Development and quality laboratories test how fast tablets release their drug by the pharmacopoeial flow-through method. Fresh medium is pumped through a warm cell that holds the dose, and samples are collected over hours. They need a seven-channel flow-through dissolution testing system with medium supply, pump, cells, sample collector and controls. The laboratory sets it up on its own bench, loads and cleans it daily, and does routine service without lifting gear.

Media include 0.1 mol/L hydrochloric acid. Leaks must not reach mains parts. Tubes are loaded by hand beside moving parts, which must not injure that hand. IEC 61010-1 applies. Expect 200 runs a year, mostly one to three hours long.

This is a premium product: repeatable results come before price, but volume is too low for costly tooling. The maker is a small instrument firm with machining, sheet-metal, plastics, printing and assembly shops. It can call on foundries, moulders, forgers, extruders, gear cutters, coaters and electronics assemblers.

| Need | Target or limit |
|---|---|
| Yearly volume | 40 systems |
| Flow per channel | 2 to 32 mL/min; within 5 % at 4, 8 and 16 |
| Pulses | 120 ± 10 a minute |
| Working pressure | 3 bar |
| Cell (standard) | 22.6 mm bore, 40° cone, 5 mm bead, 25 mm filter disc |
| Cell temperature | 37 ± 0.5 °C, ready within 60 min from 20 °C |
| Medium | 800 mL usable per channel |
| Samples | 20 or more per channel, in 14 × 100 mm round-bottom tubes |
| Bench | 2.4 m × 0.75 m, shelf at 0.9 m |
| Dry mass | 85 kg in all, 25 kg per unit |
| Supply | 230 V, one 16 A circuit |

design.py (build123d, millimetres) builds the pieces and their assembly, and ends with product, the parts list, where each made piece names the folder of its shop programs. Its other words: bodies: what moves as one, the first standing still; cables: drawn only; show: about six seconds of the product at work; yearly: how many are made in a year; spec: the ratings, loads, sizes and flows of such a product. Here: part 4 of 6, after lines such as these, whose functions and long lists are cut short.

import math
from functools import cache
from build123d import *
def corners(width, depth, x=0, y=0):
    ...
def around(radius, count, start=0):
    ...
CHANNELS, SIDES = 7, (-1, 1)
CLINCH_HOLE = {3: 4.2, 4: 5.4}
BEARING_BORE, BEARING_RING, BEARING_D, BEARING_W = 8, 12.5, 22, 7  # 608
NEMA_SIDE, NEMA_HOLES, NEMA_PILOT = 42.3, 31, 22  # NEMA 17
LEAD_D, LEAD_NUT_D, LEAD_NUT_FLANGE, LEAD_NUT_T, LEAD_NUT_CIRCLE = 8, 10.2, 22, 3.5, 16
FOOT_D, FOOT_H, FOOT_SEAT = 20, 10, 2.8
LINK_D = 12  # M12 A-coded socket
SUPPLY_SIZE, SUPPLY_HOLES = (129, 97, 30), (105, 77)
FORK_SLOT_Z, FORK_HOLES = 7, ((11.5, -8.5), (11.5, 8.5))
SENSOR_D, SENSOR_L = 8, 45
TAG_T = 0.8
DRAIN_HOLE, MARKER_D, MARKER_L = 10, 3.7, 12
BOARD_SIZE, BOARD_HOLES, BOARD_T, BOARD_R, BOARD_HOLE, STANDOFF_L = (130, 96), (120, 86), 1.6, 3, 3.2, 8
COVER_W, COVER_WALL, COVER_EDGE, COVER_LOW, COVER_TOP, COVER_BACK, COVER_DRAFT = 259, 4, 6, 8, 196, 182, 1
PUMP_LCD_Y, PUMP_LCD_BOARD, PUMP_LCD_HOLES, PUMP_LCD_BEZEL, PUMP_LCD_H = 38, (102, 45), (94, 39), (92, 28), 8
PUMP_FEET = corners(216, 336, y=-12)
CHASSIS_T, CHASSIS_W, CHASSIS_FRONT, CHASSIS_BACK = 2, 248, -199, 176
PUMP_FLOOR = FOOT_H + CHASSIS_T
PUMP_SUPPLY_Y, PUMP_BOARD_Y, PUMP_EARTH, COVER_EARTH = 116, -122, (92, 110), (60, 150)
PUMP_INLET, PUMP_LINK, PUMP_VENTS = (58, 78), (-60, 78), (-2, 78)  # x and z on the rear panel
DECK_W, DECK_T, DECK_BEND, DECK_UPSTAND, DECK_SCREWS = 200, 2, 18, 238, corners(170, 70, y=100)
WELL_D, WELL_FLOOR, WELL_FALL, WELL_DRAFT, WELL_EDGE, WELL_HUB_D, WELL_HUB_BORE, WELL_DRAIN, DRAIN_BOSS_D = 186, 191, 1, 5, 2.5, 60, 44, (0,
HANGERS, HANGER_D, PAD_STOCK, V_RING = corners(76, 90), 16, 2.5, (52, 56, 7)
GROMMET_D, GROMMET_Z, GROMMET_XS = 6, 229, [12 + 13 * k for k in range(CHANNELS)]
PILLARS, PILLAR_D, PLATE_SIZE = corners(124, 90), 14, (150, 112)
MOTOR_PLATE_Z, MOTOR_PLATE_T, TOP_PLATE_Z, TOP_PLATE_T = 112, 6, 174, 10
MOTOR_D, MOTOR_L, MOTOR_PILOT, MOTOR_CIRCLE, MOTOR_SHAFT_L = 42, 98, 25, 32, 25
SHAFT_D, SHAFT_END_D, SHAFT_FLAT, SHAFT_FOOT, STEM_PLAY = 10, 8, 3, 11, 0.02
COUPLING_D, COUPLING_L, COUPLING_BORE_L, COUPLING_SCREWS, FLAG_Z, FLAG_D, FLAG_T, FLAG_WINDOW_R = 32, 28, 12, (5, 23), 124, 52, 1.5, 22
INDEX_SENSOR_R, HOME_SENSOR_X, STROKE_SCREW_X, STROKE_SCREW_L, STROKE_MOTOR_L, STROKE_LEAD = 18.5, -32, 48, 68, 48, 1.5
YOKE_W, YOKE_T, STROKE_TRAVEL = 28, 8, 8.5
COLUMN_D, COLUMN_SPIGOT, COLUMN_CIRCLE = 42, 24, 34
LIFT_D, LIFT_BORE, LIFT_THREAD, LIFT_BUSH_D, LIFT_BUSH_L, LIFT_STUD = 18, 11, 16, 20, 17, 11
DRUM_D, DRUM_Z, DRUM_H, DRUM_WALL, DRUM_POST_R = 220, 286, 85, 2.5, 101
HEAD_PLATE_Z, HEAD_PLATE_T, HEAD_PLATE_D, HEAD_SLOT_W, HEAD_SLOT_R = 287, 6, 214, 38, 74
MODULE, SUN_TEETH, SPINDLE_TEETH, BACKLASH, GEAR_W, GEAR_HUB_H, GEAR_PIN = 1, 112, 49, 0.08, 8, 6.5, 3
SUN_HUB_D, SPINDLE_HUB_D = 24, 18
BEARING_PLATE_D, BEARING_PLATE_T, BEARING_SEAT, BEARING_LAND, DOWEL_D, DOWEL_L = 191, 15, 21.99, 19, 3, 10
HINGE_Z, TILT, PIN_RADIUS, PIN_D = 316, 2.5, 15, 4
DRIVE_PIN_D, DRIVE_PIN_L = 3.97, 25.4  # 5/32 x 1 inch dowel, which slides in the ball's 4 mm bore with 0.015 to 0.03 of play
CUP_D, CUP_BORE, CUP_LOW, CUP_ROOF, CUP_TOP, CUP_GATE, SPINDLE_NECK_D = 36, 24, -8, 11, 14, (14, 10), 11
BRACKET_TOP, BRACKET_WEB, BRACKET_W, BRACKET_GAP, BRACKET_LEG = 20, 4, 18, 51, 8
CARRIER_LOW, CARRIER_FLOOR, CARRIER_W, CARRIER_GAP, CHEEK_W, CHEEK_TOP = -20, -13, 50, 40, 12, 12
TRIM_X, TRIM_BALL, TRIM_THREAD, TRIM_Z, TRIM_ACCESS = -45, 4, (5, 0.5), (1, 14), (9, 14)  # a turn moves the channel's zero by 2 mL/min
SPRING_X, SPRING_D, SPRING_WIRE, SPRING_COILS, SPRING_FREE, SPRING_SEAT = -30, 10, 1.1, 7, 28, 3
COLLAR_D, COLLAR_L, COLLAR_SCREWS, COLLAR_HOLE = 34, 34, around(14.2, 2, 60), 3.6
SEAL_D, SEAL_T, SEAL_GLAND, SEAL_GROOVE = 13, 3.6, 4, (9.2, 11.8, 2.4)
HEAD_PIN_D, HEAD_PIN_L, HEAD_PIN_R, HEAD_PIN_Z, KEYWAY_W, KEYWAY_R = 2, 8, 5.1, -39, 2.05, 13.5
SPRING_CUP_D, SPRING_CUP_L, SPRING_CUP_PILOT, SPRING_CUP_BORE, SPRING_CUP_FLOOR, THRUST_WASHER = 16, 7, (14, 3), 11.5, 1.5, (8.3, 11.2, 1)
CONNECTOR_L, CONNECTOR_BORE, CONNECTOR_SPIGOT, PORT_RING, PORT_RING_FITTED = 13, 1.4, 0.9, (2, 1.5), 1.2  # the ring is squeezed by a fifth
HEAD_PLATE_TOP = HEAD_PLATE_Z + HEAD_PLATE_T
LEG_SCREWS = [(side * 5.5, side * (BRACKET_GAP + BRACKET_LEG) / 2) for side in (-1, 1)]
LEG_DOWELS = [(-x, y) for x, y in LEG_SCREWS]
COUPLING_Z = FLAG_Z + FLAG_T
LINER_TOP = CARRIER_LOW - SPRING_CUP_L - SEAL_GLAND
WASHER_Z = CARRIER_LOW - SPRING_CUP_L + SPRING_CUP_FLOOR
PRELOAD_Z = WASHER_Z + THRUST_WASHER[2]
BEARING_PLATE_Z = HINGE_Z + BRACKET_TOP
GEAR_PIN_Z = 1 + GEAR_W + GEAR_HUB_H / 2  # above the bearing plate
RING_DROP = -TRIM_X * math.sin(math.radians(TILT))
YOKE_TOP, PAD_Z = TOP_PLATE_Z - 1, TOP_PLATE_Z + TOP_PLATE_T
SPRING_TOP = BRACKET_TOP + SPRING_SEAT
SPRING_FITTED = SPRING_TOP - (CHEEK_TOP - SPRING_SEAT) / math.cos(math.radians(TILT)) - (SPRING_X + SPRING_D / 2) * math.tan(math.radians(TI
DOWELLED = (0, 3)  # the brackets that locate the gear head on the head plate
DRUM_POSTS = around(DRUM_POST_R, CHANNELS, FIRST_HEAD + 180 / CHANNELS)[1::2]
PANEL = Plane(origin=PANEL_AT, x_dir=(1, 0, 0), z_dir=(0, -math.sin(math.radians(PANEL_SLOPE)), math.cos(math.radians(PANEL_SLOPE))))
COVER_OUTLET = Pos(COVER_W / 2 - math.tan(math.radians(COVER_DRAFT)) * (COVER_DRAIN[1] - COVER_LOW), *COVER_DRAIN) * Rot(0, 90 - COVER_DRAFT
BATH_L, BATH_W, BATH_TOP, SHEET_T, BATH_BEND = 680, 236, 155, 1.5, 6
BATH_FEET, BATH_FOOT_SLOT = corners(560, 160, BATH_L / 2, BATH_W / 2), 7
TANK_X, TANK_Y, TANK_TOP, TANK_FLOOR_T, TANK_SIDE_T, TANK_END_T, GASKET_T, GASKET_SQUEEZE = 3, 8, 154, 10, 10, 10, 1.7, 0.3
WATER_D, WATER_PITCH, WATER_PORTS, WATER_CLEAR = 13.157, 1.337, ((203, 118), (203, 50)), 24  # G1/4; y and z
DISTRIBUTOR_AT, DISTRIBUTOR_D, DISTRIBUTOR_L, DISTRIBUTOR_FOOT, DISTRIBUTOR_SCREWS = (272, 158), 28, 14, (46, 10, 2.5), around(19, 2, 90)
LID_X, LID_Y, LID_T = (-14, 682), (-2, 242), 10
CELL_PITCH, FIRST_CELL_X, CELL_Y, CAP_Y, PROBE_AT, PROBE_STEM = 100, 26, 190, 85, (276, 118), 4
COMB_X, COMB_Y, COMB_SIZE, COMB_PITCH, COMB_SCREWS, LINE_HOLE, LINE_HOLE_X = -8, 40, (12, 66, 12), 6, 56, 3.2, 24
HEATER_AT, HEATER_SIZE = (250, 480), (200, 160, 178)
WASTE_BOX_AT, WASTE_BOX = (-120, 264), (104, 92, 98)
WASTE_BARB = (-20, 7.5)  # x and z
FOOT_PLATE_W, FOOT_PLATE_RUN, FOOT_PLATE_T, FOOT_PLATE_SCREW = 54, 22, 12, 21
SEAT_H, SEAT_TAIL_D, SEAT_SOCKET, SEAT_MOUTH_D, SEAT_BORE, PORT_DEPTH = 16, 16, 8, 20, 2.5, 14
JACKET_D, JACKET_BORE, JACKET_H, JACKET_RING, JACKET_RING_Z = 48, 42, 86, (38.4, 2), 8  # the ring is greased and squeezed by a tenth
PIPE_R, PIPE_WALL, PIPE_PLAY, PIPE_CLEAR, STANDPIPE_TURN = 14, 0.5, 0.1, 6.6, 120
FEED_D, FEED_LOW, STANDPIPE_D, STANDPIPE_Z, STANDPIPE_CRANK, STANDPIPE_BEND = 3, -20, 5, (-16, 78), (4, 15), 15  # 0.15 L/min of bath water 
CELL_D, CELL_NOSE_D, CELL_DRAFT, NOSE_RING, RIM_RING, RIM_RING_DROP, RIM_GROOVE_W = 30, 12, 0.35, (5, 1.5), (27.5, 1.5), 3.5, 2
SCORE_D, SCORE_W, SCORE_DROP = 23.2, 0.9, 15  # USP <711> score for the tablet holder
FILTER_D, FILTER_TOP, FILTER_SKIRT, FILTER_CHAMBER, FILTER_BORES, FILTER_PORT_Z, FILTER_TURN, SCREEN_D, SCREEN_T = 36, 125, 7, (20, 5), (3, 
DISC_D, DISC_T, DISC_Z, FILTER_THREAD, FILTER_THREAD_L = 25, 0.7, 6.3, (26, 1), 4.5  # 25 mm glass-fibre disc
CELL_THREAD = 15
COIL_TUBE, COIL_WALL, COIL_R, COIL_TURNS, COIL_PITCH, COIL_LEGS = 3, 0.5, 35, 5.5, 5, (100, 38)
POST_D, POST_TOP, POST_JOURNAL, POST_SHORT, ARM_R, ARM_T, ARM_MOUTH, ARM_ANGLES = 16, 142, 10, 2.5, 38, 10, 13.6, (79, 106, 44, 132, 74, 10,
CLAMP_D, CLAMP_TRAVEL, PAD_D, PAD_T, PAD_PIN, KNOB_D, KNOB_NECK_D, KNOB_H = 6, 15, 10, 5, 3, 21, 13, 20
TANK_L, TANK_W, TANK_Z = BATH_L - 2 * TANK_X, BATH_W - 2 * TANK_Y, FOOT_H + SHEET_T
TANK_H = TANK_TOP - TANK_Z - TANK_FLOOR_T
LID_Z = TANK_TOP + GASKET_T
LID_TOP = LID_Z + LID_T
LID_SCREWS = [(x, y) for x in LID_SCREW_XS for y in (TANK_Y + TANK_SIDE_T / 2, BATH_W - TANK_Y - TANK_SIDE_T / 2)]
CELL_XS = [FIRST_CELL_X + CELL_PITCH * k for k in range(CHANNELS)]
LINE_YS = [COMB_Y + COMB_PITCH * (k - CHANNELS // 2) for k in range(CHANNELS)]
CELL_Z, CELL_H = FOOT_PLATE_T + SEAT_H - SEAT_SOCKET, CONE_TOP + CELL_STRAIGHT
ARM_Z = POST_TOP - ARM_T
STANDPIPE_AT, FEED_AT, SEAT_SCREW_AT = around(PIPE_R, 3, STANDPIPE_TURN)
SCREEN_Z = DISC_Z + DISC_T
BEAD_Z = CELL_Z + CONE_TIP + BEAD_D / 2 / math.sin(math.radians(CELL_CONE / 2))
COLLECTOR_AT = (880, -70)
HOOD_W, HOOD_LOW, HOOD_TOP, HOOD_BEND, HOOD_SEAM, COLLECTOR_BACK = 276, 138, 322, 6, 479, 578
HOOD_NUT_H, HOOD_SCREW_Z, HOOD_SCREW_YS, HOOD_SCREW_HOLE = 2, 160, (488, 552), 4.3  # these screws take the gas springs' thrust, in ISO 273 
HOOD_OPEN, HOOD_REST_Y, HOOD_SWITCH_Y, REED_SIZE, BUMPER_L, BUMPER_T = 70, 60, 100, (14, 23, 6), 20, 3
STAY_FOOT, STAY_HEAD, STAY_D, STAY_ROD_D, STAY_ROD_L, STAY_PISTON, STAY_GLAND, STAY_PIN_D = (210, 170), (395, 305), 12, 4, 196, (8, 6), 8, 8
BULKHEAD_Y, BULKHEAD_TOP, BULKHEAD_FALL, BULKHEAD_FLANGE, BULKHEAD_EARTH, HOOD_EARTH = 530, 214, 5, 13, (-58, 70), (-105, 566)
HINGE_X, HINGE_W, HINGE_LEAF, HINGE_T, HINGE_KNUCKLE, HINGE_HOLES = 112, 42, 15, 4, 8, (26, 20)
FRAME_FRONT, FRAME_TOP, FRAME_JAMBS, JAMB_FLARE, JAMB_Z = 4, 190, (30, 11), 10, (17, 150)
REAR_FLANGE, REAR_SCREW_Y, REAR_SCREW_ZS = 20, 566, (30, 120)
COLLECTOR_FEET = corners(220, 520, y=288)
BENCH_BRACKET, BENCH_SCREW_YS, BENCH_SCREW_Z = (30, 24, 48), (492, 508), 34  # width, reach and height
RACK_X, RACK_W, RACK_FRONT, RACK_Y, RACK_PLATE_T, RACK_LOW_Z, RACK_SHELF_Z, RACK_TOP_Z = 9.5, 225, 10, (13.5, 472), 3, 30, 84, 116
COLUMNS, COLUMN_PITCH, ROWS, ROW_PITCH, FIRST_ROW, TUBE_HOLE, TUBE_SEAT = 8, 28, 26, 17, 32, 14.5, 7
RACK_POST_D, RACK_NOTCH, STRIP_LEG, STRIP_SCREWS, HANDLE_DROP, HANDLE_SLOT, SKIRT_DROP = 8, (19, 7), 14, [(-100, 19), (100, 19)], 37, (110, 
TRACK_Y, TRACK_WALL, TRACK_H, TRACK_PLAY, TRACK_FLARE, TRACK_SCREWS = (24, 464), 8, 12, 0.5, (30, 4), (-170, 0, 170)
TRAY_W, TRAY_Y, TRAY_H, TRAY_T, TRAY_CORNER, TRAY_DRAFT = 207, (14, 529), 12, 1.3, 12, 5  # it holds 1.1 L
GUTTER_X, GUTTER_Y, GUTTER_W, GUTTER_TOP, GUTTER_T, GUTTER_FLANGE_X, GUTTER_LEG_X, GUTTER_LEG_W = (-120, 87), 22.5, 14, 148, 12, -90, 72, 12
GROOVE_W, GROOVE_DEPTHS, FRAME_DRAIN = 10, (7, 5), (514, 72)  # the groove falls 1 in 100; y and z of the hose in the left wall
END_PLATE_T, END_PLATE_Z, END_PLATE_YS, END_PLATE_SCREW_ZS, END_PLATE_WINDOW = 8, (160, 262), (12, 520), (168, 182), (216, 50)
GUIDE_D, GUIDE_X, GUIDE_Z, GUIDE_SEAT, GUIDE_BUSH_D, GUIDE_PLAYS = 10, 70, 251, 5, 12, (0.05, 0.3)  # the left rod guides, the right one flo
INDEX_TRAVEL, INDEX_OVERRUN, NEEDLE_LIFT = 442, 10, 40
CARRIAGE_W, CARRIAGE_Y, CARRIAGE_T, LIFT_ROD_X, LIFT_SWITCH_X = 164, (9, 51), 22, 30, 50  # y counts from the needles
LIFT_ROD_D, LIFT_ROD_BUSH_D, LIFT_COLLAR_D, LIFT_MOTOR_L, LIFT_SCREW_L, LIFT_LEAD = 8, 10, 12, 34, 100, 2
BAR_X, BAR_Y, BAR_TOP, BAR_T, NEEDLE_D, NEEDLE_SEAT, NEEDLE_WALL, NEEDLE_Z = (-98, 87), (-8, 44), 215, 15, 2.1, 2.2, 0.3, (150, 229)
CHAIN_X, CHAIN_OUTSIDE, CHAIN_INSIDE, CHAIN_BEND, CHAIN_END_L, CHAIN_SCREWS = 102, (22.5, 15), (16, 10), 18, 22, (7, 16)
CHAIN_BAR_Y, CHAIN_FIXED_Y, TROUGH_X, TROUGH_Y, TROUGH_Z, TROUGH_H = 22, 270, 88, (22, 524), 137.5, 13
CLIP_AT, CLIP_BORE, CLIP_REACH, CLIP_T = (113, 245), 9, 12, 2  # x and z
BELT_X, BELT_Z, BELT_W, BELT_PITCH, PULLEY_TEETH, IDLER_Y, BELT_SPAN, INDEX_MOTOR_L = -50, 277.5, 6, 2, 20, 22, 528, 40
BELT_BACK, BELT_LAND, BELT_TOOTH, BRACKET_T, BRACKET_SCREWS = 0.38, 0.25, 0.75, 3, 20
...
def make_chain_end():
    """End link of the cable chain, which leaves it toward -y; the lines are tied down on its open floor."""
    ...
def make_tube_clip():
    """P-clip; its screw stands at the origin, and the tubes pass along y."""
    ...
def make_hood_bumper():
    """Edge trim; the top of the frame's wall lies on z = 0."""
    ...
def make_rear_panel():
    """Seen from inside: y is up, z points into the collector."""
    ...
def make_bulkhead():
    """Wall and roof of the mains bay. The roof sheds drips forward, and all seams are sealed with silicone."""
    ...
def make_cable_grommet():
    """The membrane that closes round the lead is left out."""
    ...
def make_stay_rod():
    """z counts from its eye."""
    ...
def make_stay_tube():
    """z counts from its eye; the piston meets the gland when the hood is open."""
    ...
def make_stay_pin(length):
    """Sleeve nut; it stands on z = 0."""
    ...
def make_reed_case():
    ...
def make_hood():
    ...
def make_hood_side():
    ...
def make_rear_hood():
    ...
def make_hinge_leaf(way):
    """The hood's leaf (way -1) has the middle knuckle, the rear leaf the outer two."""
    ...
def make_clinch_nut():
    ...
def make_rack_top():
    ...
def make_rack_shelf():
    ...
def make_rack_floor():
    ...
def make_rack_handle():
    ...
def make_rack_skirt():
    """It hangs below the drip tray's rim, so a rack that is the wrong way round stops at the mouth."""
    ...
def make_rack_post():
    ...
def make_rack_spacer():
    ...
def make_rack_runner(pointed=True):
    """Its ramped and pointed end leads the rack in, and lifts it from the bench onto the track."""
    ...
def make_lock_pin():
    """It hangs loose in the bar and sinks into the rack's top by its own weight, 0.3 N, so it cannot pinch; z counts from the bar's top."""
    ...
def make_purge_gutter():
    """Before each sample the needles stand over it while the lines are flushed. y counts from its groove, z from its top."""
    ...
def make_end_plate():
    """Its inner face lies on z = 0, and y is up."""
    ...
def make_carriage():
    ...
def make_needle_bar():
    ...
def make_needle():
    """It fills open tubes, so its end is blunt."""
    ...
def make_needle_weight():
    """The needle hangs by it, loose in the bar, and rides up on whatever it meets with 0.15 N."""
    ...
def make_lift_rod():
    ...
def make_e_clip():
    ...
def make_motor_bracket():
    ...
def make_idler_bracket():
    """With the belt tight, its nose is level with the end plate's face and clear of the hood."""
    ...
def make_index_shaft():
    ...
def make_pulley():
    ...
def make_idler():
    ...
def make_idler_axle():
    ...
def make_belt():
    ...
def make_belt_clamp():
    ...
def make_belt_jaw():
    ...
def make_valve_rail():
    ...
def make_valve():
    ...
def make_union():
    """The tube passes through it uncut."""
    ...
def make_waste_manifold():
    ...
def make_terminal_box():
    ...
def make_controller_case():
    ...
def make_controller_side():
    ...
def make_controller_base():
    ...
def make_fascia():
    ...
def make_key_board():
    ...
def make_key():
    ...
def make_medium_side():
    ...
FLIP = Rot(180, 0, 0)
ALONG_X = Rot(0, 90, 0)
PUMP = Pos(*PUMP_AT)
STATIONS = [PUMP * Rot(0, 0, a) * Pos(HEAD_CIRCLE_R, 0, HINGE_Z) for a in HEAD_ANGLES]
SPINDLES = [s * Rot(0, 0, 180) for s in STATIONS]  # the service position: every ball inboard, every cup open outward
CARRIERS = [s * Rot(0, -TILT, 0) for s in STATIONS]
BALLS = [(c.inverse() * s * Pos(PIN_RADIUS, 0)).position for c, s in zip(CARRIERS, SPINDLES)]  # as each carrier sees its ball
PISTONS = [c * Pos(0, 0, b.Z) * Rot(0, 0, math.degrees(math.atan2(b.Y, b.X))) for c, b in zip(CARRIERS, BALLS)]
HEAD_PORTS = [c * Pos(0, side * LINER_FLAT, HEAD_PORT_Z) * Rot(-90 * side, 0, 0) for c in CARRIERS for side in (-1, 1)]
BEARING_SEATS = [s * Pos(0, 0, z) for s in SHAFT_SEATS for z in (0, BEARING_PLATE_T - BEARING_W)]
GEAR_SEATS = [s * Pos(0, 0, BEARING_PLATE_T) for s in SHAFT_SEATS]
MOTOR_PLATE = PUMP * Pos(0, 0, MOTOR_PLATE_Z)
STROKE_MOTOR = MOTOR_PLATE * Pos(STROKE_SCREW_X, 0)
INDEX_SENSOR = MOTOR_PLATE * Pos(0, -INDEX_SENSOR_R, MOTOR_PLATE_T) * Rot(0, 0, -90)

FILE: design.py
STROKE_SWITCH = PUMP * Pos(HOME_SENSOR_X, 0, YOKE_TOP - YOKE_T - STROKE_TRAVEL - 1)
YOKE = PUMP * Pos(0, 0, YOKE_TOP - RING_DROP)
PUMP_PANEL = PUMP * PANEL.location
PUMP_DRAIN = PUMP * Pos(*WELL_DRAIN, PAD_Z) * Rot(0, 0, -20) * FLIP
PUMP_SUPPLY = PUMP * Pos(0, PUMP_SUPPLY_Y, PUMP_FLOOR)
PUMP_BOARD = PUMP * Pos(0, PUMP_BOARD_Y, FOOT_H + STANDOFF_L)
PUMP_TAG, COVER_TAG = PUMP * Pos(*PUMP_EARTH, PUMP_FLOOR), PUMP * Pos(*COVER_EARTH, COVER_TOP - COVER_WALL) * FLIP
REARWARD = Rot(90, 180, 0)
PUMP_MAINS = PUMP * Pos(PUMP_INLET[0], CHASSIS_BACK, PUMP_INLET[1]) * REARWARD
PUMP_SOCKET = PUMP * Pos(PUMP_LINK[0], CHASSIS_BACK, PUMP_LINK[1]) * REARWARD

WORLD = Location()
END_ON = Plane.YZ.location
CELLS = [Pos(x, CELL_Y, LID_TOP) for x in CELL_XS]
SEATS = [at * Pos(0, 0, FOOT_PLATE_T) for at in CELLS]
SEAT_PORTS = [at * Pos(0, 0, PORT_DEPTH - LID_T) for at in CELLS]
COIL_ENDS = [at * Pos(COIL_PITCH * COIL_TURNS, -2 * COIL_R, COIL_LEGS[1] - COIL_LEGS[0]) for at in SEAT_PORTS]
FILTERS = [at * Pos(0, 0, CELL_Z + CELL_H) * Rot(0, 0, FILTER_TURN) for at in CELLS]
FILTER_PORTS = [at * Pos(FILTER_D / 2 - PORT_DEPTH, 0, FILTER_PORT_Z - CELL_Z - CELL_H) * ALONG_X for at in FILTERS]
ARMS = [at * Pos(0, ARM_R, ARM_Z) * Rot(0, 0, a) for at, a in zip(CELLS, ARM_ANGLES)]
CLAMPS = [at * Pos(ARM_R, 0) for at in ARMS]
LEFT_PORTS = [Location(Plane((TANK_X, y, z), x_dir=(0, 0, 1), z_dir=(-1, 0, 0))) for y, z in WATER_PORTS]
RIGHT_PORTS = [Location(Plane((BATH_L - TANK_X, y, z), x_dir=(0, 0, -1), z_dir=(1, 0, 0))) for y, z in WATER_PORTS]
NIPPLE = RIGHT_PORTS[0] * Pos(0, 0, -TANK_END_T) * FLIP
DISTRIBUTOR = Pos(*DISTRIBUTOR_AT, LID_Z) * FLIP
LINE_MARKERS = [Pos(COMB_X - 18, y, LID_TOP + COMB_SIZE[2] - 4) * ALONG_X for y in LINE_YS]
FEEDS = [at * Pos(*FEED_AT, FEED_LOW) for at in CELLS]
HEATER = Pos(*HEATER_AT)
WASTE_OUTLET = Pos(*WASTE_BOX_AT) * facing((WASTE_BARB[0], WASTE_BOX[1] / 2, WASTE_BARB[1]), (0, 1, 0))

COLLECTOR = Pos(*COLLECTOR_AT)
TOWARD_FRONT, TOWARD_BACK = Rot(90, 0, 0), Rot(-90, 0, 0)
RACK = COLLECTOR * Pos(RACK_X, 0)
RACK_SWITCH = RACK * Pos(0, RACK_Y[1], RACK_LOW_Z + RACK_PLATE_T / 2) * TOWARD_FRONT
REAR_PANEL = COLLECTOR * Pos(0, REAR_FACE) * TOWARD_FRONT
COLLECTOR_SUPPLY = REAR_PANEL * Pos(*COLLECTOR_SUPPLY_AT, SHEET_T) * Rot(0, 0, 180)
COLLECTOR_BOARD = REAR_PANEL * Pos(*COLLECTOR_BOARD_AT, STANDOFF_L)
COLLECTOR_MAINS = REAR_PANEL * Pos(*COLLECTOR_INLET_AT) * Rot(0, 180, 0)
COLLECTOR_SOCKETS = [REAR_PANEL * Pos(*at) * FLIP for at in COLLECTOR_LINKS]
NEEDLES = COLLECTOR * Pos(0, FIRST_ROW)
CARRIAGE = NEEDLES * Pos(0, CARRIAGE_MID, END_PLATE_Z[1])
NEEDLE_BAR = NEEDLES * Pos(0, CARRIAGE_MID, BAR_TOP)
IDLER = COLLECTOR * Pos(BELT_X, IDLER_Y, BELT_Z)
INDEX_MOTOR = COLLECTOR * Pos(BELT_X, IDLER_Y + BELT_SPAN, END_PLATE_Z[1])
INDEX_SWITCH = COLLECTOR * Pos(0, END_PLATE_YS[1], GUIDE_Z) * TOWARD_FRONT
LIFT_SWITCH = NEEDLE_BAR * Pos(LIFT_SWITCH_X, 0, 3.2) * FLIP
LIFT_MOTOR = CARRIAGE * Rot(0, 180, 0)
BELT_JAW = CARRIAGE * Pos(BELT_X + PULLEY_R + BELT_BACK, 0, BELT_Z - END_PLATE_Z[1]) * Rot(0, -90, 0)
CHAIN_ENDS = [COLLECTOR * Pos(CHAIN_X, CHAIN_FIXED_Y, TROUGH_Z + SHEET_T), NEEDLES * Pos(CHAIN_X, CHAIN_BAR_Y, BAR_TOP)]
TUBE_CLIP = COLLECTOR * Pos(0, END_PLATE_YS[1]) * TOWARD_FRONT * Pos(*CLIP_AT)
ROOF = COLLECTOR * Pos(0, 0, HOOD_TOP)
VALVES = [ROOF * Pos(VALVE_X, y, VALVE_RAIL[1]) for y in VALVE_YS]
UNIONS = [ROOF * Pos(x, UNION_Y) for x in UNION_XS]
SAMPLE_MARKERS = [at * Pos(0, 0, UNION_H + MARKER_L - 2) for at in UNIONS]
JUNCTION = ROOF * Pos(*TERMINAL_BOX_AT)
BOX_SEAL = JUNCTION * Pos(BOX_GLAND[0], -TERMINAL_BOX[1] / 2, TERMINAL_BOX[2] / 2) * TOWARD_FRONT
LEAD_CLIP = ROOF * Pos(*LEAD_CLIP_AT)
GUTTER = COLLECTOR * Pos(0, GUTTER_Y, GUTTER_TOP)
GUTTER_DRAIN = GUTTER * Pos(GUTTER_X[0], 0, -GUTTER_T) * Rot(0, 0, 90) * FLIP


def on_wall(side, y, z, out=0):
    """A place on the outside of the frame's left (-1) or right (1) wall, facing outward."""
    return COLLECTOR * Pos(side * (FRAME_W / 2 + out), y, z) * Rot(0, 90 * side, 0)


def in_frame(side, y, z):
    return on_wall(side, y, z, -SHEET_T) * Rot(0, 180, 0)


def in_hood(side, y, z):
    return on_wall(side, y, z, HOOD_NUT_H) * Rot(0, 180, 0)


STAYS = [COLLECTOR * Location(Plane((side * STAY_X, *STAY_FOOT), x_dir=(1, 0, 0), z_dir=(0, STAY_HEAD[0] - STAY_FOOT[0], STAY_HEAD[1] - STAY_FOOT[1]))) for side in SIDES]
HOOD_SWITCH = in_frame(1, HOOD_SWITCH_Y, FRAME_TOP - 1 - REED_SIZE[0] / 2)
BULKHEAD = COLLECTOR * BULKHEAD_WALL
EARTH_STUDS = [REAR_PANEL * Pos(*COLLECTOR_EARTH), BULKHEAD * Pos(*BULKHEAD_EARTH) * Rot(0, 180, 0), ROOF * Pos(*HOOD_EARTH) * FLIP]
EARTH_TAGS = [at * Pos(0, 0, SHEET_T) for at in EARTH_STUDS]

CONTROLLER = Pos(*CONTROLLER_AT)
FACE = CONTROLLER * CASE_FACE.location
KEY_PLANE = FACE * Pos(0, KEYS_Y, -PANEL_STANDOFF)
CONTROLLER_SOCKET = CONTROLLER * Pos(CASE_LINK[0], CASE_BACK, CASE_LINK[1]) * REARWARD


def keys_of(kind):
    return [KEY_PLANE * Pos(*at) for key, at in KEYS.items() if KEY_KINDS[key] == kind]


MEDIUM = Pos(*MEDIUM_AT) * Rot(0, 0, MEDIUM_TURN)
GLANDS = [MEDIUM * Pos(x, y, COVER_Z + MEDIUM_T) for x, y in VESSELS]
DIP_TUBES = [MEDIUM * Pos(x, y) * Rot(0, 0, DIP_TURN) for x, y in VESSELS]
DIP_ENDS = [at * Pos(DIP_REACH, 0, DIP_Z[1]) * ALONG_X for at in DIP_TUBES]
THERMOSTAT = MEDIUM * Pos(*THERMOSTAT_AT, THERMOSTAT_Z)
STIRRER_FACE = MEDIUM * Pos(sum(STIRRER_X) / 2, STIRRER_Y[0] + 15, (20 + STIRRER_H) / 2) * Rot(math.degrees(math.atan2(STIRRER_H - 20, 30)), 0, 0)

if __name__ == "__main__":
    assembly = Compound(children=[
        PUMP * Pos(0, 0, FOOT_H) * make_pump_chassis(),  # Pump chassis
        PUMP * make_pump_cover(),  # Pump cover
        *[PUMP * Pos(x, y, FOOT_H) * make_foot() for x, y in PUMP_FEET],  # Pump foot
        *[PUMP * Pos(x, y, FOOT_H - FOOT_SEAT) * FLIP * make_cap_screw(4, 14) for x, y in PUMP_FEET],  # Pump foot screw
        PUMP_PANEL * make_pump_keypad(),  # Pump keypad
        PUMP_PANEL * Pos(0, PUMP_LCD_Y) * make_display(PUMP_LCD_BOARD, PUMP_LCD_HOLES, PUMP_LCD_BEZEL, PUMP_LCD_H),  # Pump display
        *[PUMP_PANEL * Pos(x, y, -PUMP_LCD_H - BOARD_T) * FLIP * make_button_screw(3, 8) for x, y in corners(*PUMP_LCD_HOLES, y=PUMP_LCD_Y)],  # Pump display screw
        PUMP * Pos(0, 0, COVER_TOP) * make_pump_deck(),  # Pump deck
        *[PUMP * Pos(x, y, COVER_TOP + DECK_T) * make_button_screw(3, 6) for x, y in DECK_SCREWS],  # Pump deck screw
        *[PUMP * Pos(x, COVER_BACK - DECK_T, GROMMET_Z) * Rot(90, 0, 0) * make_grommet(DECK_T) for x in GROMMET_XS],  # Tube grommet
        PUMP_SUPPLY * make_power_supply(),  # Pump supply
        *[PUMP_SUPPLY * Pos(x, y, -CHASSIS_T) * FLIP * make_button_screw(3, 5) for x, y in corners(*SUPPLY_HOLES)],  # Pump supply screw
        PUMP_BOARD * make_drive_board(),  # Pump board
        *[PUMP_BOARD * Pos(x, y, -STANDOFF_L) * make_ring(3, CLINCH_HOLE[3], STANDOFF_L) for x, y in corners(*BOARD_HOLES)],  # Pump standoff
        *[PUMP_BOARD * Pos(x, y, BOARD_T) * make_button_screw(3, 6) for x, y in corners(*BOARD_HOLES)],  # Pump board screw
        PUMP_MAINS * make_mains_inlet(CHASSIS_T),  # Pump inlet
        PUMP_SOCKET * make_link_socket(),  # Pump socket
        PUMP_SOCKET * Pos(0, 0, -CHASSIS_T) * FLIP * make_nut(LINK_D, 18, 6),  # Pump socket nut
        PUMP * Pos(*PUMP_EARTH, FOOT_H) * make_stud(),  # Pump earth stud
        PUMP * Pos(*COVER_EARTH, COVER_TOP) * make_sunk_screw(4, 12),  # Cover earth screw
        *[at * make_earth_tag() for at in (PUMP_TAG, COVER_TAG)],  # Pump earth tag
        *[at * Pos(0, 0, TAG_T) * make_nut(4, 7, 3.2) for at in (PUMP_TAG, COVER_TAG)],  # Pump earth nut
        PUMP_DRAIN * make_drain_elbow(),  # Well elbow
        PUMP * COVER_OUTLET * make_drain_grommet(COVER_WALL),  # Cover grommet
        PUMP * Pos(0, 0, COVER_TOP) * make_v_ring(),  # Column V-ring
        *[PUMP * Pos(x, y, COVER_TOP) * make_sunk_screw(5, 20) for x, y in HANGERS],  # Hanger screw
        *[MOTOR_PLATE * Pos(x, y, MOTOR_PLATE_T) * make_upper_pillar() for x, y in PILLARS],  # Upper pillar
        *[MOTOR_PLATE * Pos(x, y) * FLIP * make_button_screw(6, 16) for x, y in PILLARS],  # Pillar screw
        MOTOR_PLATE * make_motor_plate(),  # Motor plate
        MOTOR_PLATE * make_pump_motor(),  # Pump motor
        MOTOR_PLATE * make_pump_motor_shaft(),  # Pump motor shaft
        *[MOTOR_PLATE * Pos(x, y, MOTOR_PLATE_T) * make_sunk_screw(4, 12) for x, y in around(MOTOR_CIRCLE / 2, 4, 45)],  # Pump motor screw
        STROKE_MOTOR * make_stepper(STROKE_MOTOR_L, LEAD_D),  # Stroke motor
        STROKE_MOTOR * make_lead_screw(STROKE_SCREW_L),  # Stroke lead screw
        YOKE * Pos(STROKE_SCREW_X, 0, -YOKE_T) * make_lead_nut(),  # Stroke nut
        *[STROKE_MOTOR * Pos(x, y, MOTOR_PLATE_T) * make_cap_screw(3, 10) for x, y in corners(NEMA_HOLES, NEMA_HOLES)],  # Stroke motor screw
        *[YOKE * Pos(STROKE_SCREW_X + x, y, -YOKE_T - LEAD_NUT_T) * FLIP * make_cap_screw(3, 10) for x, y in around(LEAD_NUT_CIRCLE / 2, 2, 90)],  # Stroke nut screw
        INDEX_SENSOR * make_fork_sensor(),  # Angle sensor
        *[INDEX_SENSOR * Pos(x, y, 2.5) * make_button_screw(3, 8) for x, y in FORK_HOLES],  # Angle sensor screw
        STROKE_SWITCH * make_proximity_switch(),  # Stroke switch
        MOTOR_PLATE * Pos(HOME_SENSOR_X, 0, MOTOR_PLATE_T) * make_nut(SENSOR_D, 13, 4),  # Stroke switch nut
        PUMP * Pos(0, 0, FLAG_Z) * make_flag_disc(),  # Flag disc
        PUMP * Pos(0, 0, COUPLING_Z) * make_coupling(),  # Coupling
        *[PUMP * Pos(SHAFT_FLAT + 12, 0, COUPLING_Z + z) * ALONG_X * make_set_screw(5, 12) for z in COUPLING_SCREWS],  # Coupling screw
        PUMP * Pos(0, 0, COUPLING_Z + COUPLING_L) * make_drive_shaft(),  # Drive shaft
        PUMP * Pos(0, 0, TOP_PLATE_Z) * make_top_plate(),  # Top plate
        *[PUMP * Pos(x, y, PAD_Z) * make_sunk_screw(6, 20) for x, y in PILLARS],  # Top plate screw
        PUMP * Pos(0, 0, PAD_Z) * make_column(),  # Column
        *[PUMP * Pos(x, y, TOP_PLATE_Z) * FLIP * make_sunk_screw(4, 20) for x, y in around(COLUMN_CIRCLE / 2, 4, 45)],  # Column foot screw
        *[PUMP * Pos(x, y, HEAD_PLATE_TOP) * make_cap_screw(4, 16) for x, y in around(COLUMN_CIRCLE / 2, 4, 45)],  # Column head screw
        *[PUMP * at * make_bush(LIFT_D, LIFT_BUSH_D, COLUMN_SPIGOT, LIFT_BUSH_L) for at in (Pos(0, 0, TOP_PLATE_Z) * FLIP, Pos(0, 0, HEAD_PLATE_TOP))],  # Column bush
        YOKE * make_yoke(),  # Yoke
        YOKE * make_lift_tube(),  # Lift tube
        PUMP * Pos(0, 0, HINGE_Z - RING_DROP) * make_setting_ring(),  # Setting ring
        PUMP * Pos(0, 0, HEAD_PLATE_Z) * make_head_plate(),  # Head plate
        PUMP * Pos(0, 0, BEARING_PLATE_Z) * make_bearing_plate(),  # Bearing plate
        *[at * make_ring(BEARING_BORE, BEARING_RING, BEARING_W) for at in BEARING_SEATS],  # Bearing inner ring
        *[at * make_ring(BEARING_RING, BEARING_D, BEARING_W) for at in BEARING_SEATS],  # Bearing outer ring
        GEAR_SEATS[-1] * make_sun_gear(),  # Sun gear
        PUMP * Pos(-SUN_HUB_D / 2, 0, BEARING_PLATE_Z + BEARING_PLATE_T + GEAR_PIN_Z) * ALONG_X * make_pin(GEAR_PIN, SUN_HUB_D),  # Sun gear pin
        *[at * make_spindle_gear() for at in GEAR_SEATS[:-1]],  # Spindle gear
        *[at * Pos(-SPINDLE_HUB_D / 2, 0, GEAR_PIN_Z) * ALONG_X * make_pin(GEAR_PIN, SPINDLE_HUB_D) for at in GEAR_SEATS[:-1]],  # Gear pin
        *[at * make_spindle() for at in SPINDLES],  # Spindle
        *[at * Pos(PIN_RADIUS, 0) * ALONG_X * make_ball_ring() for at in SPINDLES],  # Ball ring
        *[at * Pos(math.hypot(b.X, b.Y), 0) * ALONG_X * make_ball() for at, b in zip(PISTONS, BALLS)],  # Ball
        *[at * make_piston() for at in PISTONS],  # Piston
        *[at * make_ferrule() for at in PISTONS],  # Ferrule
        *[at * Pos(CUP_D / 2 - DRIVE_PIN_L, 0) * ALONG_X * make_pin(DRIVE_PIN_D, DRIVE_PIN_L) for at in PISTONS],  # Drive pin
        *[at * make_hinge_bracket() for at in STATIONS],  # Hinge bracket
        *[at * Pos(x, y, BRACKET_TOP + BEARING_PLATE_T - 4) * make_cap_screw(4, 60) for at in STATIONS for x, y in LEG_SCREWS],  # Bracket screw
        *[at * Pos(x, y, BRACKET_TOP - DOWEL_L / 2) * make_pin(DOWEL_D, DOWEL_L) for at in STATIONS for x, y in LEG_DOWELS],  # Bracket dowel
        *[STATIONS[k] * Pos(*LEG_DOWELS[0], HEAD_PLATE_TOP - HINGE_Z - DOWEL_L / 2) * make_pin(DOWEL_D, DOWEL_L) for k in DOWELLED],  # Foot dowel
        *[at * Rot(90 * side, 0, 0) * Pos(0, 0, CARRIER_GAP / 2 + 0.5) * make_pin(PIN_D, 12) for at in STATIONS for side in (1, -1)],  # Hinge pin
        *[at * make_carrier() for at in CARRIERS],  # Carrier

        *[at * Pos(TRIM_X, 0) * make_trim_stud() for at in CARRIERS],  # Trim stud
        *[at * Pos(SPRING_X, 0, SPRING_TOP - SPRING_FITTED) * make_tilt_spring() for at in STATIONS],  # Tilt spring
        *[at * make_pump_head() for at in CARRIERS],  # Pump head
        *[at * make_liner() for at in CARRIERS],  # Liner
        *[at * Pos(HEAD_PIN_R, 0, HEAD_PIN_Z) * ALONG_X * make_pin(HEAD_PIN_D, HEAD_PIN_L) for at in CARRIERS],  # Head pin
        *[at * Pos(0, 0, LINER_TOP + SEAL_GLAND - SEAL_T) * make_piston_seal() for at in CARRIERS],  # Piston seal
        *[at * make_spring_cup() for at in CARRIERS],  # Spring cup
        *[at * Pos(0, 0, WASHER_Z) * make_ring(*THRUST_WASHER) for at in CARRIERS],  # Thrust washer
        *[at * Pos(0, 0, PRELOAD_Z) * make_piston_spring() for at in CARRIERS],  # Piston spring
        *[at * Pos(0, 0, CARRIER_LOW) * make_collar() for at in CARRIERS],  # Collar
        *[at * Pos(x, y, CARRIER_LOW - COLLAR_L) * FLIP * make_cap_screw(3, 40) for at in CARRIERS for x, y in COLLAR_SCREWS],  # Collar screw
        *[at * make_head_fitting() for at in HEAD_PORTS],  # Head fitting
        *[at * Pos(0, 0, PORT_RING_FITTED / 2) * make_o_ring(*PORT_RING) for at in HEAD_PORTS],  # Port O-ring
        PUMP * Pos(0, 0, DRUM_Z) * make_drum(),  # Drum
        *[PUMP * Pos(x, y, HEAD_PLATE_TOP) * FLIP * make_insert() for x, y in DRUM_POSTS],  # Drum insert
        *[PUMP * Pos(x, y, HEAD_PLATE_Z) * FLIP * make_button_screw(4, 12) for x, y in DRUM_POSTS],  # Drum screw
        Pos(0, 0, FOOT_H) * make_bath_shell(),  # Bath shell
        *[Pos(x, 0) * END_ON * make_bath_end() for x in (0, BATH_L - SHEET_T)],  # Bath end
        *[Pos(x, y, FOOT_H) * make_foot() for x, y in BATH_FEET],  # Bath foot
        *[Pos(x, y, FOOT_H - FOOT_SEAT) * FLIP * make_cap_screw(4, 10) for x, y in BATH_FEET],  # Bath foot screw
        *[Pos(x, y, TANK_Z) * FLIP * make_insert() for x, y in BATH_FEET],  # Tank insert
        Pos(0, 0, TANK_Z) * make_tank_floor(),  # Tank floor
        *[Pos(0, y, TANK_TOP - TANK_H) * Rot(90, 0, 0) * make_tank_side() for y in (TANK_Y + TANK_SIDE_T, BATH_W - TANK_Y)],  # Tank side
        *[Pos(x, 0) * END_ON * make_tank_end() for x in (TANK_X, BATH_L - TANK_X - TANK_END_T)],  # Tank end
        *[at * make_hose_elbow() for at in (LEFT_PORTS[1], RIGHT_PORTS[0])],  # Hose elbow
        DISTRIBUTOR * make_distributor(),  # Distributor
        *[DISTRIBUTOR * Pos(x, y, DISTRIBUTOR_FOOT[2]) * make_button_screw(3, 8) for x, y in DISTRIBUTOR_SCREWS],  # Distributor screw
        NIPPLE * make_inlet_nipple(),  # Inlet nipple
        LEFT_PORTS[0] * make_float_switch(),  # Float switch
        RIGHT_PORTS[1] * Rot(0, 0, 90) * make_drain_cock(),  # Drain cock
        Pos(0, 0, TANK_TOP) * make_deck_gasket(),  # Deck gasket
        Pos(0, 0, LID_TOP) * make_bath_deck(),  # Bath deck
        *[Pos(x, y, LID_TOP) * make_sunk_screw(4, 20) for x, y in LID_SCREWS],  # Bath deck screw
        *[Pos(x, CAP_Y, LID_TOP) * make_deck_cap() for x in CELL_XS],  # Deck cap
        Pos(COMB_X, COMB_Y, LID_TOP) * make_line_comb(),  # Line comb
        *[Pos(COMB_X, COMB_Y + s * COMB_SCREWS / 2, LID_TOP + COMB_SIZE[2]) * make_button_screw(3, 20) for s in (-1, 1)],  # Comb screw
        *[at * make_line_marker() for at in LINE_MARKERS],  # Line marker
        Pos(*PROBE_AT, LID_TOP) * make_probe(),  # Probe
        *[at * make_foot_plate() for at in CELLS],  # Foot plate
        *[at * Pos(0, FOOT_PLATE_SCREW, -LID_T) * FLIP * make_button_screw(5, 16) for at in CELLS],  # Foot plate screw
        *[at * make_cell_seat() for at in SEATS],  # Cell seat
        *[at * Pos(*SEAT_SCREW_AT, -LID_T) * FLIP * make_button_screw(4, 30) for at in CELLS],  # Seat screw
        *[at * make_feed_pipe() for at in FEEDS],  # Feed pipe
        *[at * Pos(*STANDPIPE_AT) * Rot(0, 0, STANDPIPE_TURN) * make_standpipe() for at in CELLS],  # Standpipe
        *[at * FLIP * make_fitting(CELL_THREAD, COIL_TUBE) for at in SEAT_PORTS],  # Coil fitting
        *[at * make_warming_coil() for at in SEAT_PORTS],  # Warming coil
        *[at * make_relief_valve() for at in COIL_ENDS],  # Relief valve
        *[at * Pos(0, 0, JACKET_RING_Z) * make_o_ring(*JACKET_RING) for at in SEATS],  # Jacket O-ring
        *[at * make_jacket() for at in SEATS],  # Jacket
        *[at * Pos(0, 0, CELL_Z - 0.4 * NOSE_RING[1]) * make_o_ring(*NOSE_RING) for at in CELLS],  # Nose O-ring
        *[at * Pos(0, 0, CELL_Z) * make_cell() for at in CELLS],  # Cell
        *[at * Pos(0, 0, BEAD_Z) * make_bead() for at in CELLS],  # Bead
        *[at * Pos(0, 0, CELL_Z + CELL_H - SCORE_DROP) * make_tablet_holder() for at in CELLS],  # Tablet holder
        *[at * make_filter_head() for at in FILTERS],  # Filter head
        *[at * Pos(0, 0, -RIM_RING_DROP) * make_o_ring(*RIM_RING) for at in FILTERS],  # Rim O-ring
        *[at * Pos(0, 0, SCREEN_Z) * make_screen() for at in FILTERS],  # Screen
        *[at * Pos(0, 0, DISC_Z) * make_filter_disc() for at in FILTERS],  # Filter disc
        *[at * make_filter_ring() for at in FILTERS],  # Filter ring
        *[at * make_fitting(CELL_THREAD) for at in FILTER_PORTS],  # Filter fitting
        *[at * Pos(0, ARM_R) * make_post() for at in SEATS],  # Post
        *[at * make_clamp_arm() for at in ARMS],  # Clamp arm
        *[at * Pos(0, ARM_R, POST_TOP) * make_sunk_screw(6, 16) for at in CELLS],  # Arm screw
        *[at * make_clamp_screw() for at in CLAMPS],  # Clamp screw
        *[at * Pos(0, 0, ARM_T + CLAMP_TRAVEL) * make_clamp_knob() for at in CLAMPS],  # Clamp knob
        *[at * Pos(0, 0, ARM_T + CLAMP_TRAVEL + KNOB_H - 1) * make_knob_cap() for at in CLAMPS],  # Knob cap
        *[at * make_clamp_pad() for at in CLAMPS],  # Clamp pad
        HEATER * make_flow_heater(),  # Flow heater
        HEATER * Pos(25, 0, HEATER_SIZE[2]) * make_heater_pump(),  # Heater pump
        Pos(*WASTE_BOX_AT) * make_waste_box(),  # Waste box
        COLLECTOR * Pos(0, 0, FOOT_H) * make_collector_frame(),  # Collector frame
        RACK * Pos(0, sum(TRAY_Y) / 2, FRAME_FLOOR) * make_drip_tray(),  # Drip tray
        *[RACK * Pos(0, sum(TRACK_Y) / 2, FRAME_FLOOR) * Rot(0, 0, turn) * make_rack_track() for turn in (180, 0)],  # Rack track
        *[COLLECTOR * Pos(x, y, FOOT_H) * FLIP * make_button_screw(3, 10) for x, y in TRACK_HOLES],  # Track screw
        COLLECTOR * Pos(0, RACK_Y[1]) * TOWARD_FRONT * make_rack_stop(),  # Rack stop
        COLLECTOR * Pos(0, 0, TROUGH_Z) * make_chain_trough(),  # Chain trough
        *[at * make_chain_end() for at in CHAIN_ENDS],  # Chain end
        *[CHAIN_ENDS[0] * Pos(0, y, CHAIN_FLOOR) * make_sunk_screw(3, 6) for y in CHAIN_SCREWS],  # Trough screw
        *[CHAIN_ENDS[1] * Pos(0, y, CHAIN_FLOOR) * make_sunk_screw(3, 10) for y in CHAIN_SCREWS],  # Chain screw
        TUBE_CLIP * make_tube_clip(),  # Tube clip
        TUBE_CLIP * Pos(0, 0, CLIP_T) * make_button_screw(4, 10),  # Clip screw
        *[COLLECTOR * Pos(side * (FRAME_W - SHEET_T) / 2, HOOD_REST_Y, FRAME_TOP) * make_hood_bumper() for side in SIDES],  # Hood bumper
        *[COLLECTOR * Pos(x, y, FOOT_H) * make_stuck_foot() for x, y in COLLECTOR_FEET],  # Collector foot
        *[on_wall(side, y, HOOD_SCREW_Z) * make_clinch_nut() for side in SIDES for y in HOOD_SCREW_YS],  # Hood nut
        *[on_wall(side, y, HOOD_SCREW_Z, HOOD_NUT_H + SHEET_T) * make_button_screw(4, 6) for side in SIDES for y in HOOD_SCREW_YS],  # Hood screw
        *[on_wall(side, y, BENCH_SCREW_Z) * make_clinch_nut() for side in SIDES for y in BENCH_SCREW_YS],  # Bench nut
        *[COLLECTOR * Pos(side * (FRAME_W / 2 + HOOD_NUT_H), sum(BENCH_SCREW_YS) / 2) * Rot(0, 0, 90 - 90 * side) * make_bench_bracket() for side in SIDES],  # Bench bracket
        *[on_wall(side, y, BENCH_SCREW_Z, HOOD_NUT_H + SHEET_T) * make_button_screw(4, 6) for side in SIDES for y in BENCH_SCREW_YS],  # Bench screw
        COLLECTOR * make_hood(),  # Hood
        *[COLLECTOR * Pos(x, 0) * END_ON * make_hood_side() for x in (-HOOD_W / 2, HOOD_W / 2 - SHEET_T)],  # Hood side
        COLLECTOR * make_rear_hood(),  # Rear hood
        *[ROOF * Pos(side * HINGE_X, HOOD_SEAM) * make_hinge_leaf(-1) for side in SIDES],  # Hood leaf
        *[ROOF * Pos(side * HINGE_X, HOOD_SEAM) * make_hinge_leaf(1) for side in SIDES],  # Rear leaf
        *[ROOF * Pos(x, y, HINGE_T) * make_tapping_screw(9.5) for x, y in HINGE_SCREWS],  # Hinge screw
        *[in_hood(side, *HOOD_REST) * Pos(0, 0, -SHEET_T) * make_ring(3, CLINCH_HOLE[3], STANDOFF_L) for side in SIDES],  # Hood rest
        *[at * make_stay_rod() for at in STAYS],  # Stay rod
        *[at * Pos(0, 0, STAY_SHUT) * make_stay_tube() for at in STAYS],  # Stay tube
        *[in_frame(side, *STAY_FOOT) * make_stay_pin(STAY_PINS[0]) for side in SIDES],  # Stay foot pin
        *[in_hood(side, *STAY_HEAD) * make_stay_pin(STAY_PINS[1]) for side in SIDES],  # Stay head pin
        *[on_wall(side, *at, out) * make_button_screw(3, 8) for at, out in ((STAY_FOOT, 0), (STAY_HEAD, HOOD_NUT_H + SHEET_T)) for side in SIDES],  # Stay screw
        HOOD_SWITCH * make_reed_case(),  # Hood switch
        in_hood(1, HOOD_SWITCH_Y, FRAME_TOP + 3 + REED_SIZE[0] / 2) * make_reed_case(),  # Hood magnet
        ROOF * Pos(VALVE_X, VALVE_YS[CHANNELS // 2]) * make_valve_rail(),  # Valve rail
        *[at * make_valve() for at in VALVES],  # Valve
        *[ROOF * Pos(VALVE_X, y, -SHEET_T) * FLIP * make_button_screw(3, 12) for y in VALVE_YS],  # Valve screw
        *[at * make_union() for at in UNIONS],  # Union
        *[at * Pos(0, 0, -SHEET_T) * FLIP * make_nut(6, 10, 3.2) for at in UNIONS],  # Union nut
        ROOF * Pos(*MANIFOLD_AT) * make_waste_manifold(),  # Waste manifold
        JUNCTION * make_terminal_box(),  # Terminal box
        BOX_SEAL * make_ring(6, *BOX_GLAND[2:]),  # Gland insert
        LEAD_CLIP * make_tube_clip(),  # Lead clip
        LEAD_CLIP * Pos(0, 0, -SHEET_T) * FLIP * make_button_screw(4, 8),  # Lead clip screw
        LEAD_CLIP * Pos(0, 0, CLIP_T) * make_dome_nut(),  # Dome nut
        *[at * make_line_marker() for at in SAMPLE_MARKERS],  # Sample marker
        *[ROOF * Pos(x, y, -SHEET_T) * FLIP * make_button_screw(3, 8) for x, y in TOP_BOX_SCREWS],  # Box screw
        REAR_PANEL * make_rear_panel(),  # Rear panel
        *[on_wall(side, REAR_SCREW_Y, z) * make_tapping_screw(6.5) for side in SIDES for z in REAR_SCREW_ZS],  # Rear panel screw
        COLLECTOR_SUPPLY * make_power_supply(),  # Collector supply
        *[COLLECTOR_SUPPLY * Pos(x, y, -SHEET_T) * FLIP * make_button_screw(3, 4) for x, y in corners(*SUPPLY_HOLES)],  # Collector supply screw
        COLLECTOR_BOARD * make_drive_board(),  # Collector board
        *[COLLECTOR_BOARD * Pos(x, y, -STANDOFF_L) * make_ring(3, CLINCH_HOLE[3], STANDOFF_L) for x, y in corners(*BOARD_HOLES)],  # Collector standoff
        *[COLLECTOR_BOARD * Pos(x, y, BOARD_T) * make_button_screw(3, 6) for x, y in corners(*BOARD_HOLES)],  # Collector board screw
        COLLECTOR_MAINS * make_mains_inlet(SHEET_T),  # Collector inlet
        *[at * make_link_socket() for at in COLLECTOR_SOCKETS],  # Collector socket
        *[at * Pos(0, 0, -SHEET_T) * FLIP * make_nut(LINK_D, 18, 6) for at in COLLECTOR_SOCKETS],  # Collector socket nut
        *[at * make_stud() for at in EARTH_STUDS],  # Collector earth stud
        *[at * make_earth_tag() for at in EARTH_TAGS],  # Collector earth tag
        *[at * Pos(0, 0, TAG_T) * make_nut(4, 7, 3.2) for at in EARTH_TAGS],  # Collector earth nut
        COLLECTOR * make_bulkhead(),  # Bulkhead
        *[COLLECTOR * at * make_cable_grommet() for at in BULKHEAD_HOLES],  # Cable grommet
        *[COLLECTOR * Pos(0, y) * turn * make_end_plate() for y, turn in zip(END_PLATE_YS, (REARWARD, TOWARD_FRONT))],  # End plate
        *[on_wall(side, y, z) * make_button_screw(3, 8) for side in SIDES for y in END_PLATE_MIDS for z in END_PLATE_SCREW_ZS],  # End plate screw
        GUTTER * make_purge_gutter(),  # Purge gutter
        *[GUTTER * Pos(x, y, -GUTTER_T) * FLIP * make_sunk_screw(3, 20) for x, y in GUTTER_SCREWS],  # Gutter screw
        GUTTER_DRAIN * make_drain_elbow(),  # Gutter elbow
        on_wall(-1, *FRAME_DRAIN) * make_drain_grommet(SHEET_T),  # Frame grommet
        *[COLLECTOR * Pos(side * GUIDE_X, END_PLATE_YS[0] - GUIDE_SEAT, GUIDE_Z) * TOWARD_BACK * make_pin(GUIDE_D, END_PLATE_YS[1] - END_PLATE_YS[0] + 2 * GUIDE_SEAT) for side in SIDES],  # Guide rod
        *[COLLECTOR * Pos(side * GUIDE_X, END_PLATE_YS[0], GUIDE_Z) * TOWARD_BACK * make_ring(GUIDE_D - 0.3, 16, FRONT_STOP_L) for side in SIDES],  # Front stop
        *[COLLECTOR * Pos(side * GUIDE_X, END_PLATE_YS[1], GUIDE_Z) * TOWARD_FRONT * make_ring(GUIDE_D - 0.3, 16, REAR_STOP_L) for side in SIDES],  # Rear stop
        INDEX_MOTOR * make_motor_bracket(),  # Motor bracket
        INDEX_MOTOR * Rot(0, 0, 90) * make_stepper(INDEX_MOTOR_L, 5),  # Index motor
        INDEX_MOTOR * make_index_shaft(),  # Index motor shaft
        *[INDEX_MOTOR * Pos(x, y, BRACKET_T) * make_button_screw(3, 6) for x, y in corners(NEMA_HOLES, NEMA_HOLES)],  # Index motor screw
        *[COLLECTOR * Pos(BELT_X + s * BRACKET_SCREWS / 2, y, END_PLATE_Z[1] + BRACKET_T) * make_button_screw(3, 10) for y in END_PLATE_MIDS for s in (-1, 1)],  # Belt bracket screw
        IDLER * Pos(0, BELT_SPAN) * make_pulley(),  # Pulley
        IDLER * Pos(7, BELT_SPAN, -8) * ALONG_X * make_set_screw(3, 5),  # Pulley screw
        COLLECTOR * Pos(BELT_X, IDLER_Y, END_PLATE_Z[1]) * make_idler_bracket(),  # Idler bracket
        IDLER * make_idler_axle(),  # Idler axle
        IDLER * make_idler(),  # Idler
        IDLER * Pos(0, 0, 5.5) * make_button_screw(5, 25),  # Idler screw
        COLLECTOR * Pos(BELT_X, IDLER_Y, END_PLATE_Z[1]) * FLIP * make_nut(5, 8, 2.5),  # Idler nut
        IDLER * make_belt(),  # Belt
        INDEX_SWITCH * Pos(0, 0, REAR_STOP_L) * make_proximity_switch(),  # Index switch
        INDEX_SWITCH * Pos(0, 0, -END_PLATE_T) * FLIP * make_nut(SENSOR_D, 13, 4),  # Index switch nut
        RACK_SWITCH * Pos(0, 0, RACK_NOTCH[1] - 1) * make_proximity_switch(),  # Rack switch
        *[RACK_SWITCH * Pos(0, 0, z) * make_nut(SENSOR_D, 13, 4) for z in (0, -SHEET_T - 4)],  # Rack switch nut
        CARRIAGE * make_carriage(),  # Carriage
        *[NEEDLES * Pos(-GUIDE_X, y, GUIDE_Z) * turn * make_bush(GUIDE_D + GUIDE_PLAYS[0], GUIDE_BUSH_D, 18, 10) for y, turn in zip(CARRIAGE_Y, (TOWARD_FRONT, TOWARD_BACK))],  # Guide bush
        *[NEEDLES * Pos(GUIDE_X, y, GUIDE_Z) * turn * make_bush(GUIDE_D + GUIDE_PLAYS[1], GUIDE_BUSH_D, 18, 10) for y, turn in zip(CARRIAGE_Y, (TOWARD_FRONT, TOWARD_BACK))],  # Floating bush
        *[CARRIAGE * Pos(side * LIFT_ROD_X, 0) * at * make_bush(LIFT_ROD_D, LIFT_ROD_BUSH_D, 15, 10) for at in (Pos(0, 0, -CARRIAGE_T) * FLIP, WORLD) for side in SIDES],  # Lift bush
        CARRIAGE * Pos(BELT_CLAMP_X, 0) * make_belt_clamp(),  # Belt clamp
        *[CARRIAGE * Pos(BELT_CLAMP_X, s * BELT_CLAMP_SCREWS / 2, BELT_CLAMP_SIZE[2]) * make_cap_screw(3, 35) for s in (-1, 1)],  # Belt clamp screw
        BELT_JAW * make_belt_jaw(),  # Belt jaw

        *[BELT_JAW * Pos(s * JAW_SCREWS / 2, 0, BELT_TOOTH + BELT_LAND + BELT_BACK + BELT_CLAMP_SIZE[0]) * make_cap_screw(3, 14) for s in (-1, 1)],  # Belt jaw screw
        LIFT_MOTOR * make_stepper(LIFT_MOTOR_L, LEAD_D),  # Lift motor
        LIFT_MOTOR * make_lead_screw(LIFT_SCREW_L),  # Lift lead screw
        *[CARRIAGE * Pos(x, y, -CARRIAGE_T) * FLIP * make_cap_screw(3, 25) for x, y in corners(NEMA_HOLES, NEMA_HOLES)],  # Lift motor screw
        LIFT_SWITCH * make_proximity_switch(),  # Lift switch
        CARRIAGE * Pos(LIFT_SWITCH_X, 0, -CARRIAGE_T) * FLIP * make_nut(SENSOR_D, 13, 4),  # Lift switch nut
        NEEDLES * Pos(0, 0, BAR_TOP) * make_needle_bar(),  # Needle bar
        NEEDLE_BAR * Pos(LIFT_SWITCH_X, 0) * make_button_screw(4, 10),  # Switch target
        *[NEEDLES * Pos(x, 0) * make_needle() for x in NEEDLE_XS],  # Needle
        *[NEEDLES * Pos(x, 0, BAR_TOP) * make_needle_weight() for x in NEEDLE_XS],  # Needle weight
        NEEDLES * Pos(RACK_X, ROW_PITCH / 2, BAR_TOP) * make_lock_pin(),  # Lock pin
        NEEDLE_BAR * FLIP * make_lead_nut(),  # Lift nut
        *[NEEDLE_BAR * Pos(x, y, LEAD_NUT_T) * make_cap_screw(3, 12) for x, y in around(LEAD_NUT_CIRCLE / 2, 2)],  # Lift nut screw
        *[NEEDLE_BAR * Pos(side * LIFT_ROD_X, 0) * make_lift_rod() for side in SIDES],  # Lift rod
        *[CARRIAGE * Pos(side * LIFT_ROD_X, 0, 1 + NEEDLE_LIFT) * Rot(0, 0, 90) * make_e_clip() for side in SIDES],  # Lift clip
        RACK * Pos(0, 0, RACK_LOW_Z) * make_rack_floor(),  # Rack floor
        RACK * Pos(0, 0, RACK_TOP_Z) * make_rack_top(),  # Rack top
        *[RACK * Pos(x, y, RACK_LOW_Z + RACK_PLATE_T) * make_rack_post() for x, y in RACK_POSTS],  # Rack post
        RACK * Pos(0, 0, RACK_SHELF_Z) * make_rack_shelf(),  # Rack shelf
        *[RACK * Pos(x, y, RACK_SHELF_Z + RACK_PLATE_T) * make_rack_spacer() for x, y in RACK_POSTS],  # Rack spacer
        *[RACK * Pos(side * RUNNER_X, 0, RACK_LOW_Z) * make_rack_runner() for side in SIDES],  # Rack runner
        *[RACK * Pos(x, y, RACK_TOP_Z + RACK_PLATE_T) * make_button_screw(4, 10) for x, y in RACK_POSTS],  # Rack screw
        RACK * Pos(0, 0, RACK_TOP_Z + RACK_PLATE_T) * make_rack_handle(),  # Rack handle
        RACK * Pos(0, 0, RACK_LOW_Z + RACK_PLATE_T) * make_rack_skirt(),  # Rack skirt
        *[RACK * Pos(x, y, z + RACK_PLATE_T + SHEET_T) * make_button_screw(3, 5) for z in (RACK_LOW_Z, RACK_TOP_Z) for x, y in STRIP_SCREWS],  # Strip screw
        CONTROLLER * make_controller_case(),  # Controller case
        *[CONTROLLER * Pos(x, 0) * END_ON * make_controller_side() for x in (-CASE_W / 2, CASE_W / 2 - SHEET_T)],  # Controller side
        CONTROLLER * Pos(0, 0, FOOT_H) * make_controller_base(),  # Controller base
        *[CONTROLLER * Pos(side * CASE_W / 2, y, CASE_SCREW_Z) * Rot(0, 90 * side, 0) * make_tapping_screw(6.5) for side in (-1, 1) for y in CASE_SCREW_YS],  # Controller screw
        *[CONTROLLER * Pos(x, y, FOOT_H) * make_stuck_foot() for x, y in CASE_FEET],  # Controller foot
        FACE * make_fascia(),  # Fascia
        *[FACE * Pos(x, y) * FLIP * make_ring(3, CLINCH_HOLE[3], PANEL_STANDOFF) for x, y in LCD_SCREWS + KEY_BOARD_SCREWS],  # Panel standoff
        *[FACE * Pos(x, y, -PANEL_STANDOFF - BOARD_T) * FLIP * make_button_screw(3, 6) for x, y in LCD_SCREWS + KEY_BOARD_SCREWS],  # Panel screw
        FACE * Pos(0, LCD_Y) * make_display(LCD_BOARD, LCD_HOLES, LCD_BEZEL, PANEL_STANDOFF),  # Controller display
        KEY_PLANE * Pos(0, 0, -BOARD_T) * make_key_board(),  # Key board
        *[at * make_key() for at in keys_of("Grey")],  # Grey key
        *[at * make_key() for at in keys_of("Blue")],  # Blue key
        *[at * make_key() for at in keys_of("Red")],  # Red key
        *[at * make_key() for at in keys_of("Stop")],  # Stop key
        CONTROLLER_SOCKET * make_link_socket(),  # Controller socket
        CONTROLLER_SOCKET * Pos(0, 0, -SHEET_T) * FLIP * make_nut(LINK_D, 18, 6),  # Controller socket nut
        *[MEDIUM * Pos(x, 0) * END_ON * make_medium_side() for x in (-MEDIUM_W, -MEDIUM_T)],  # Medium side
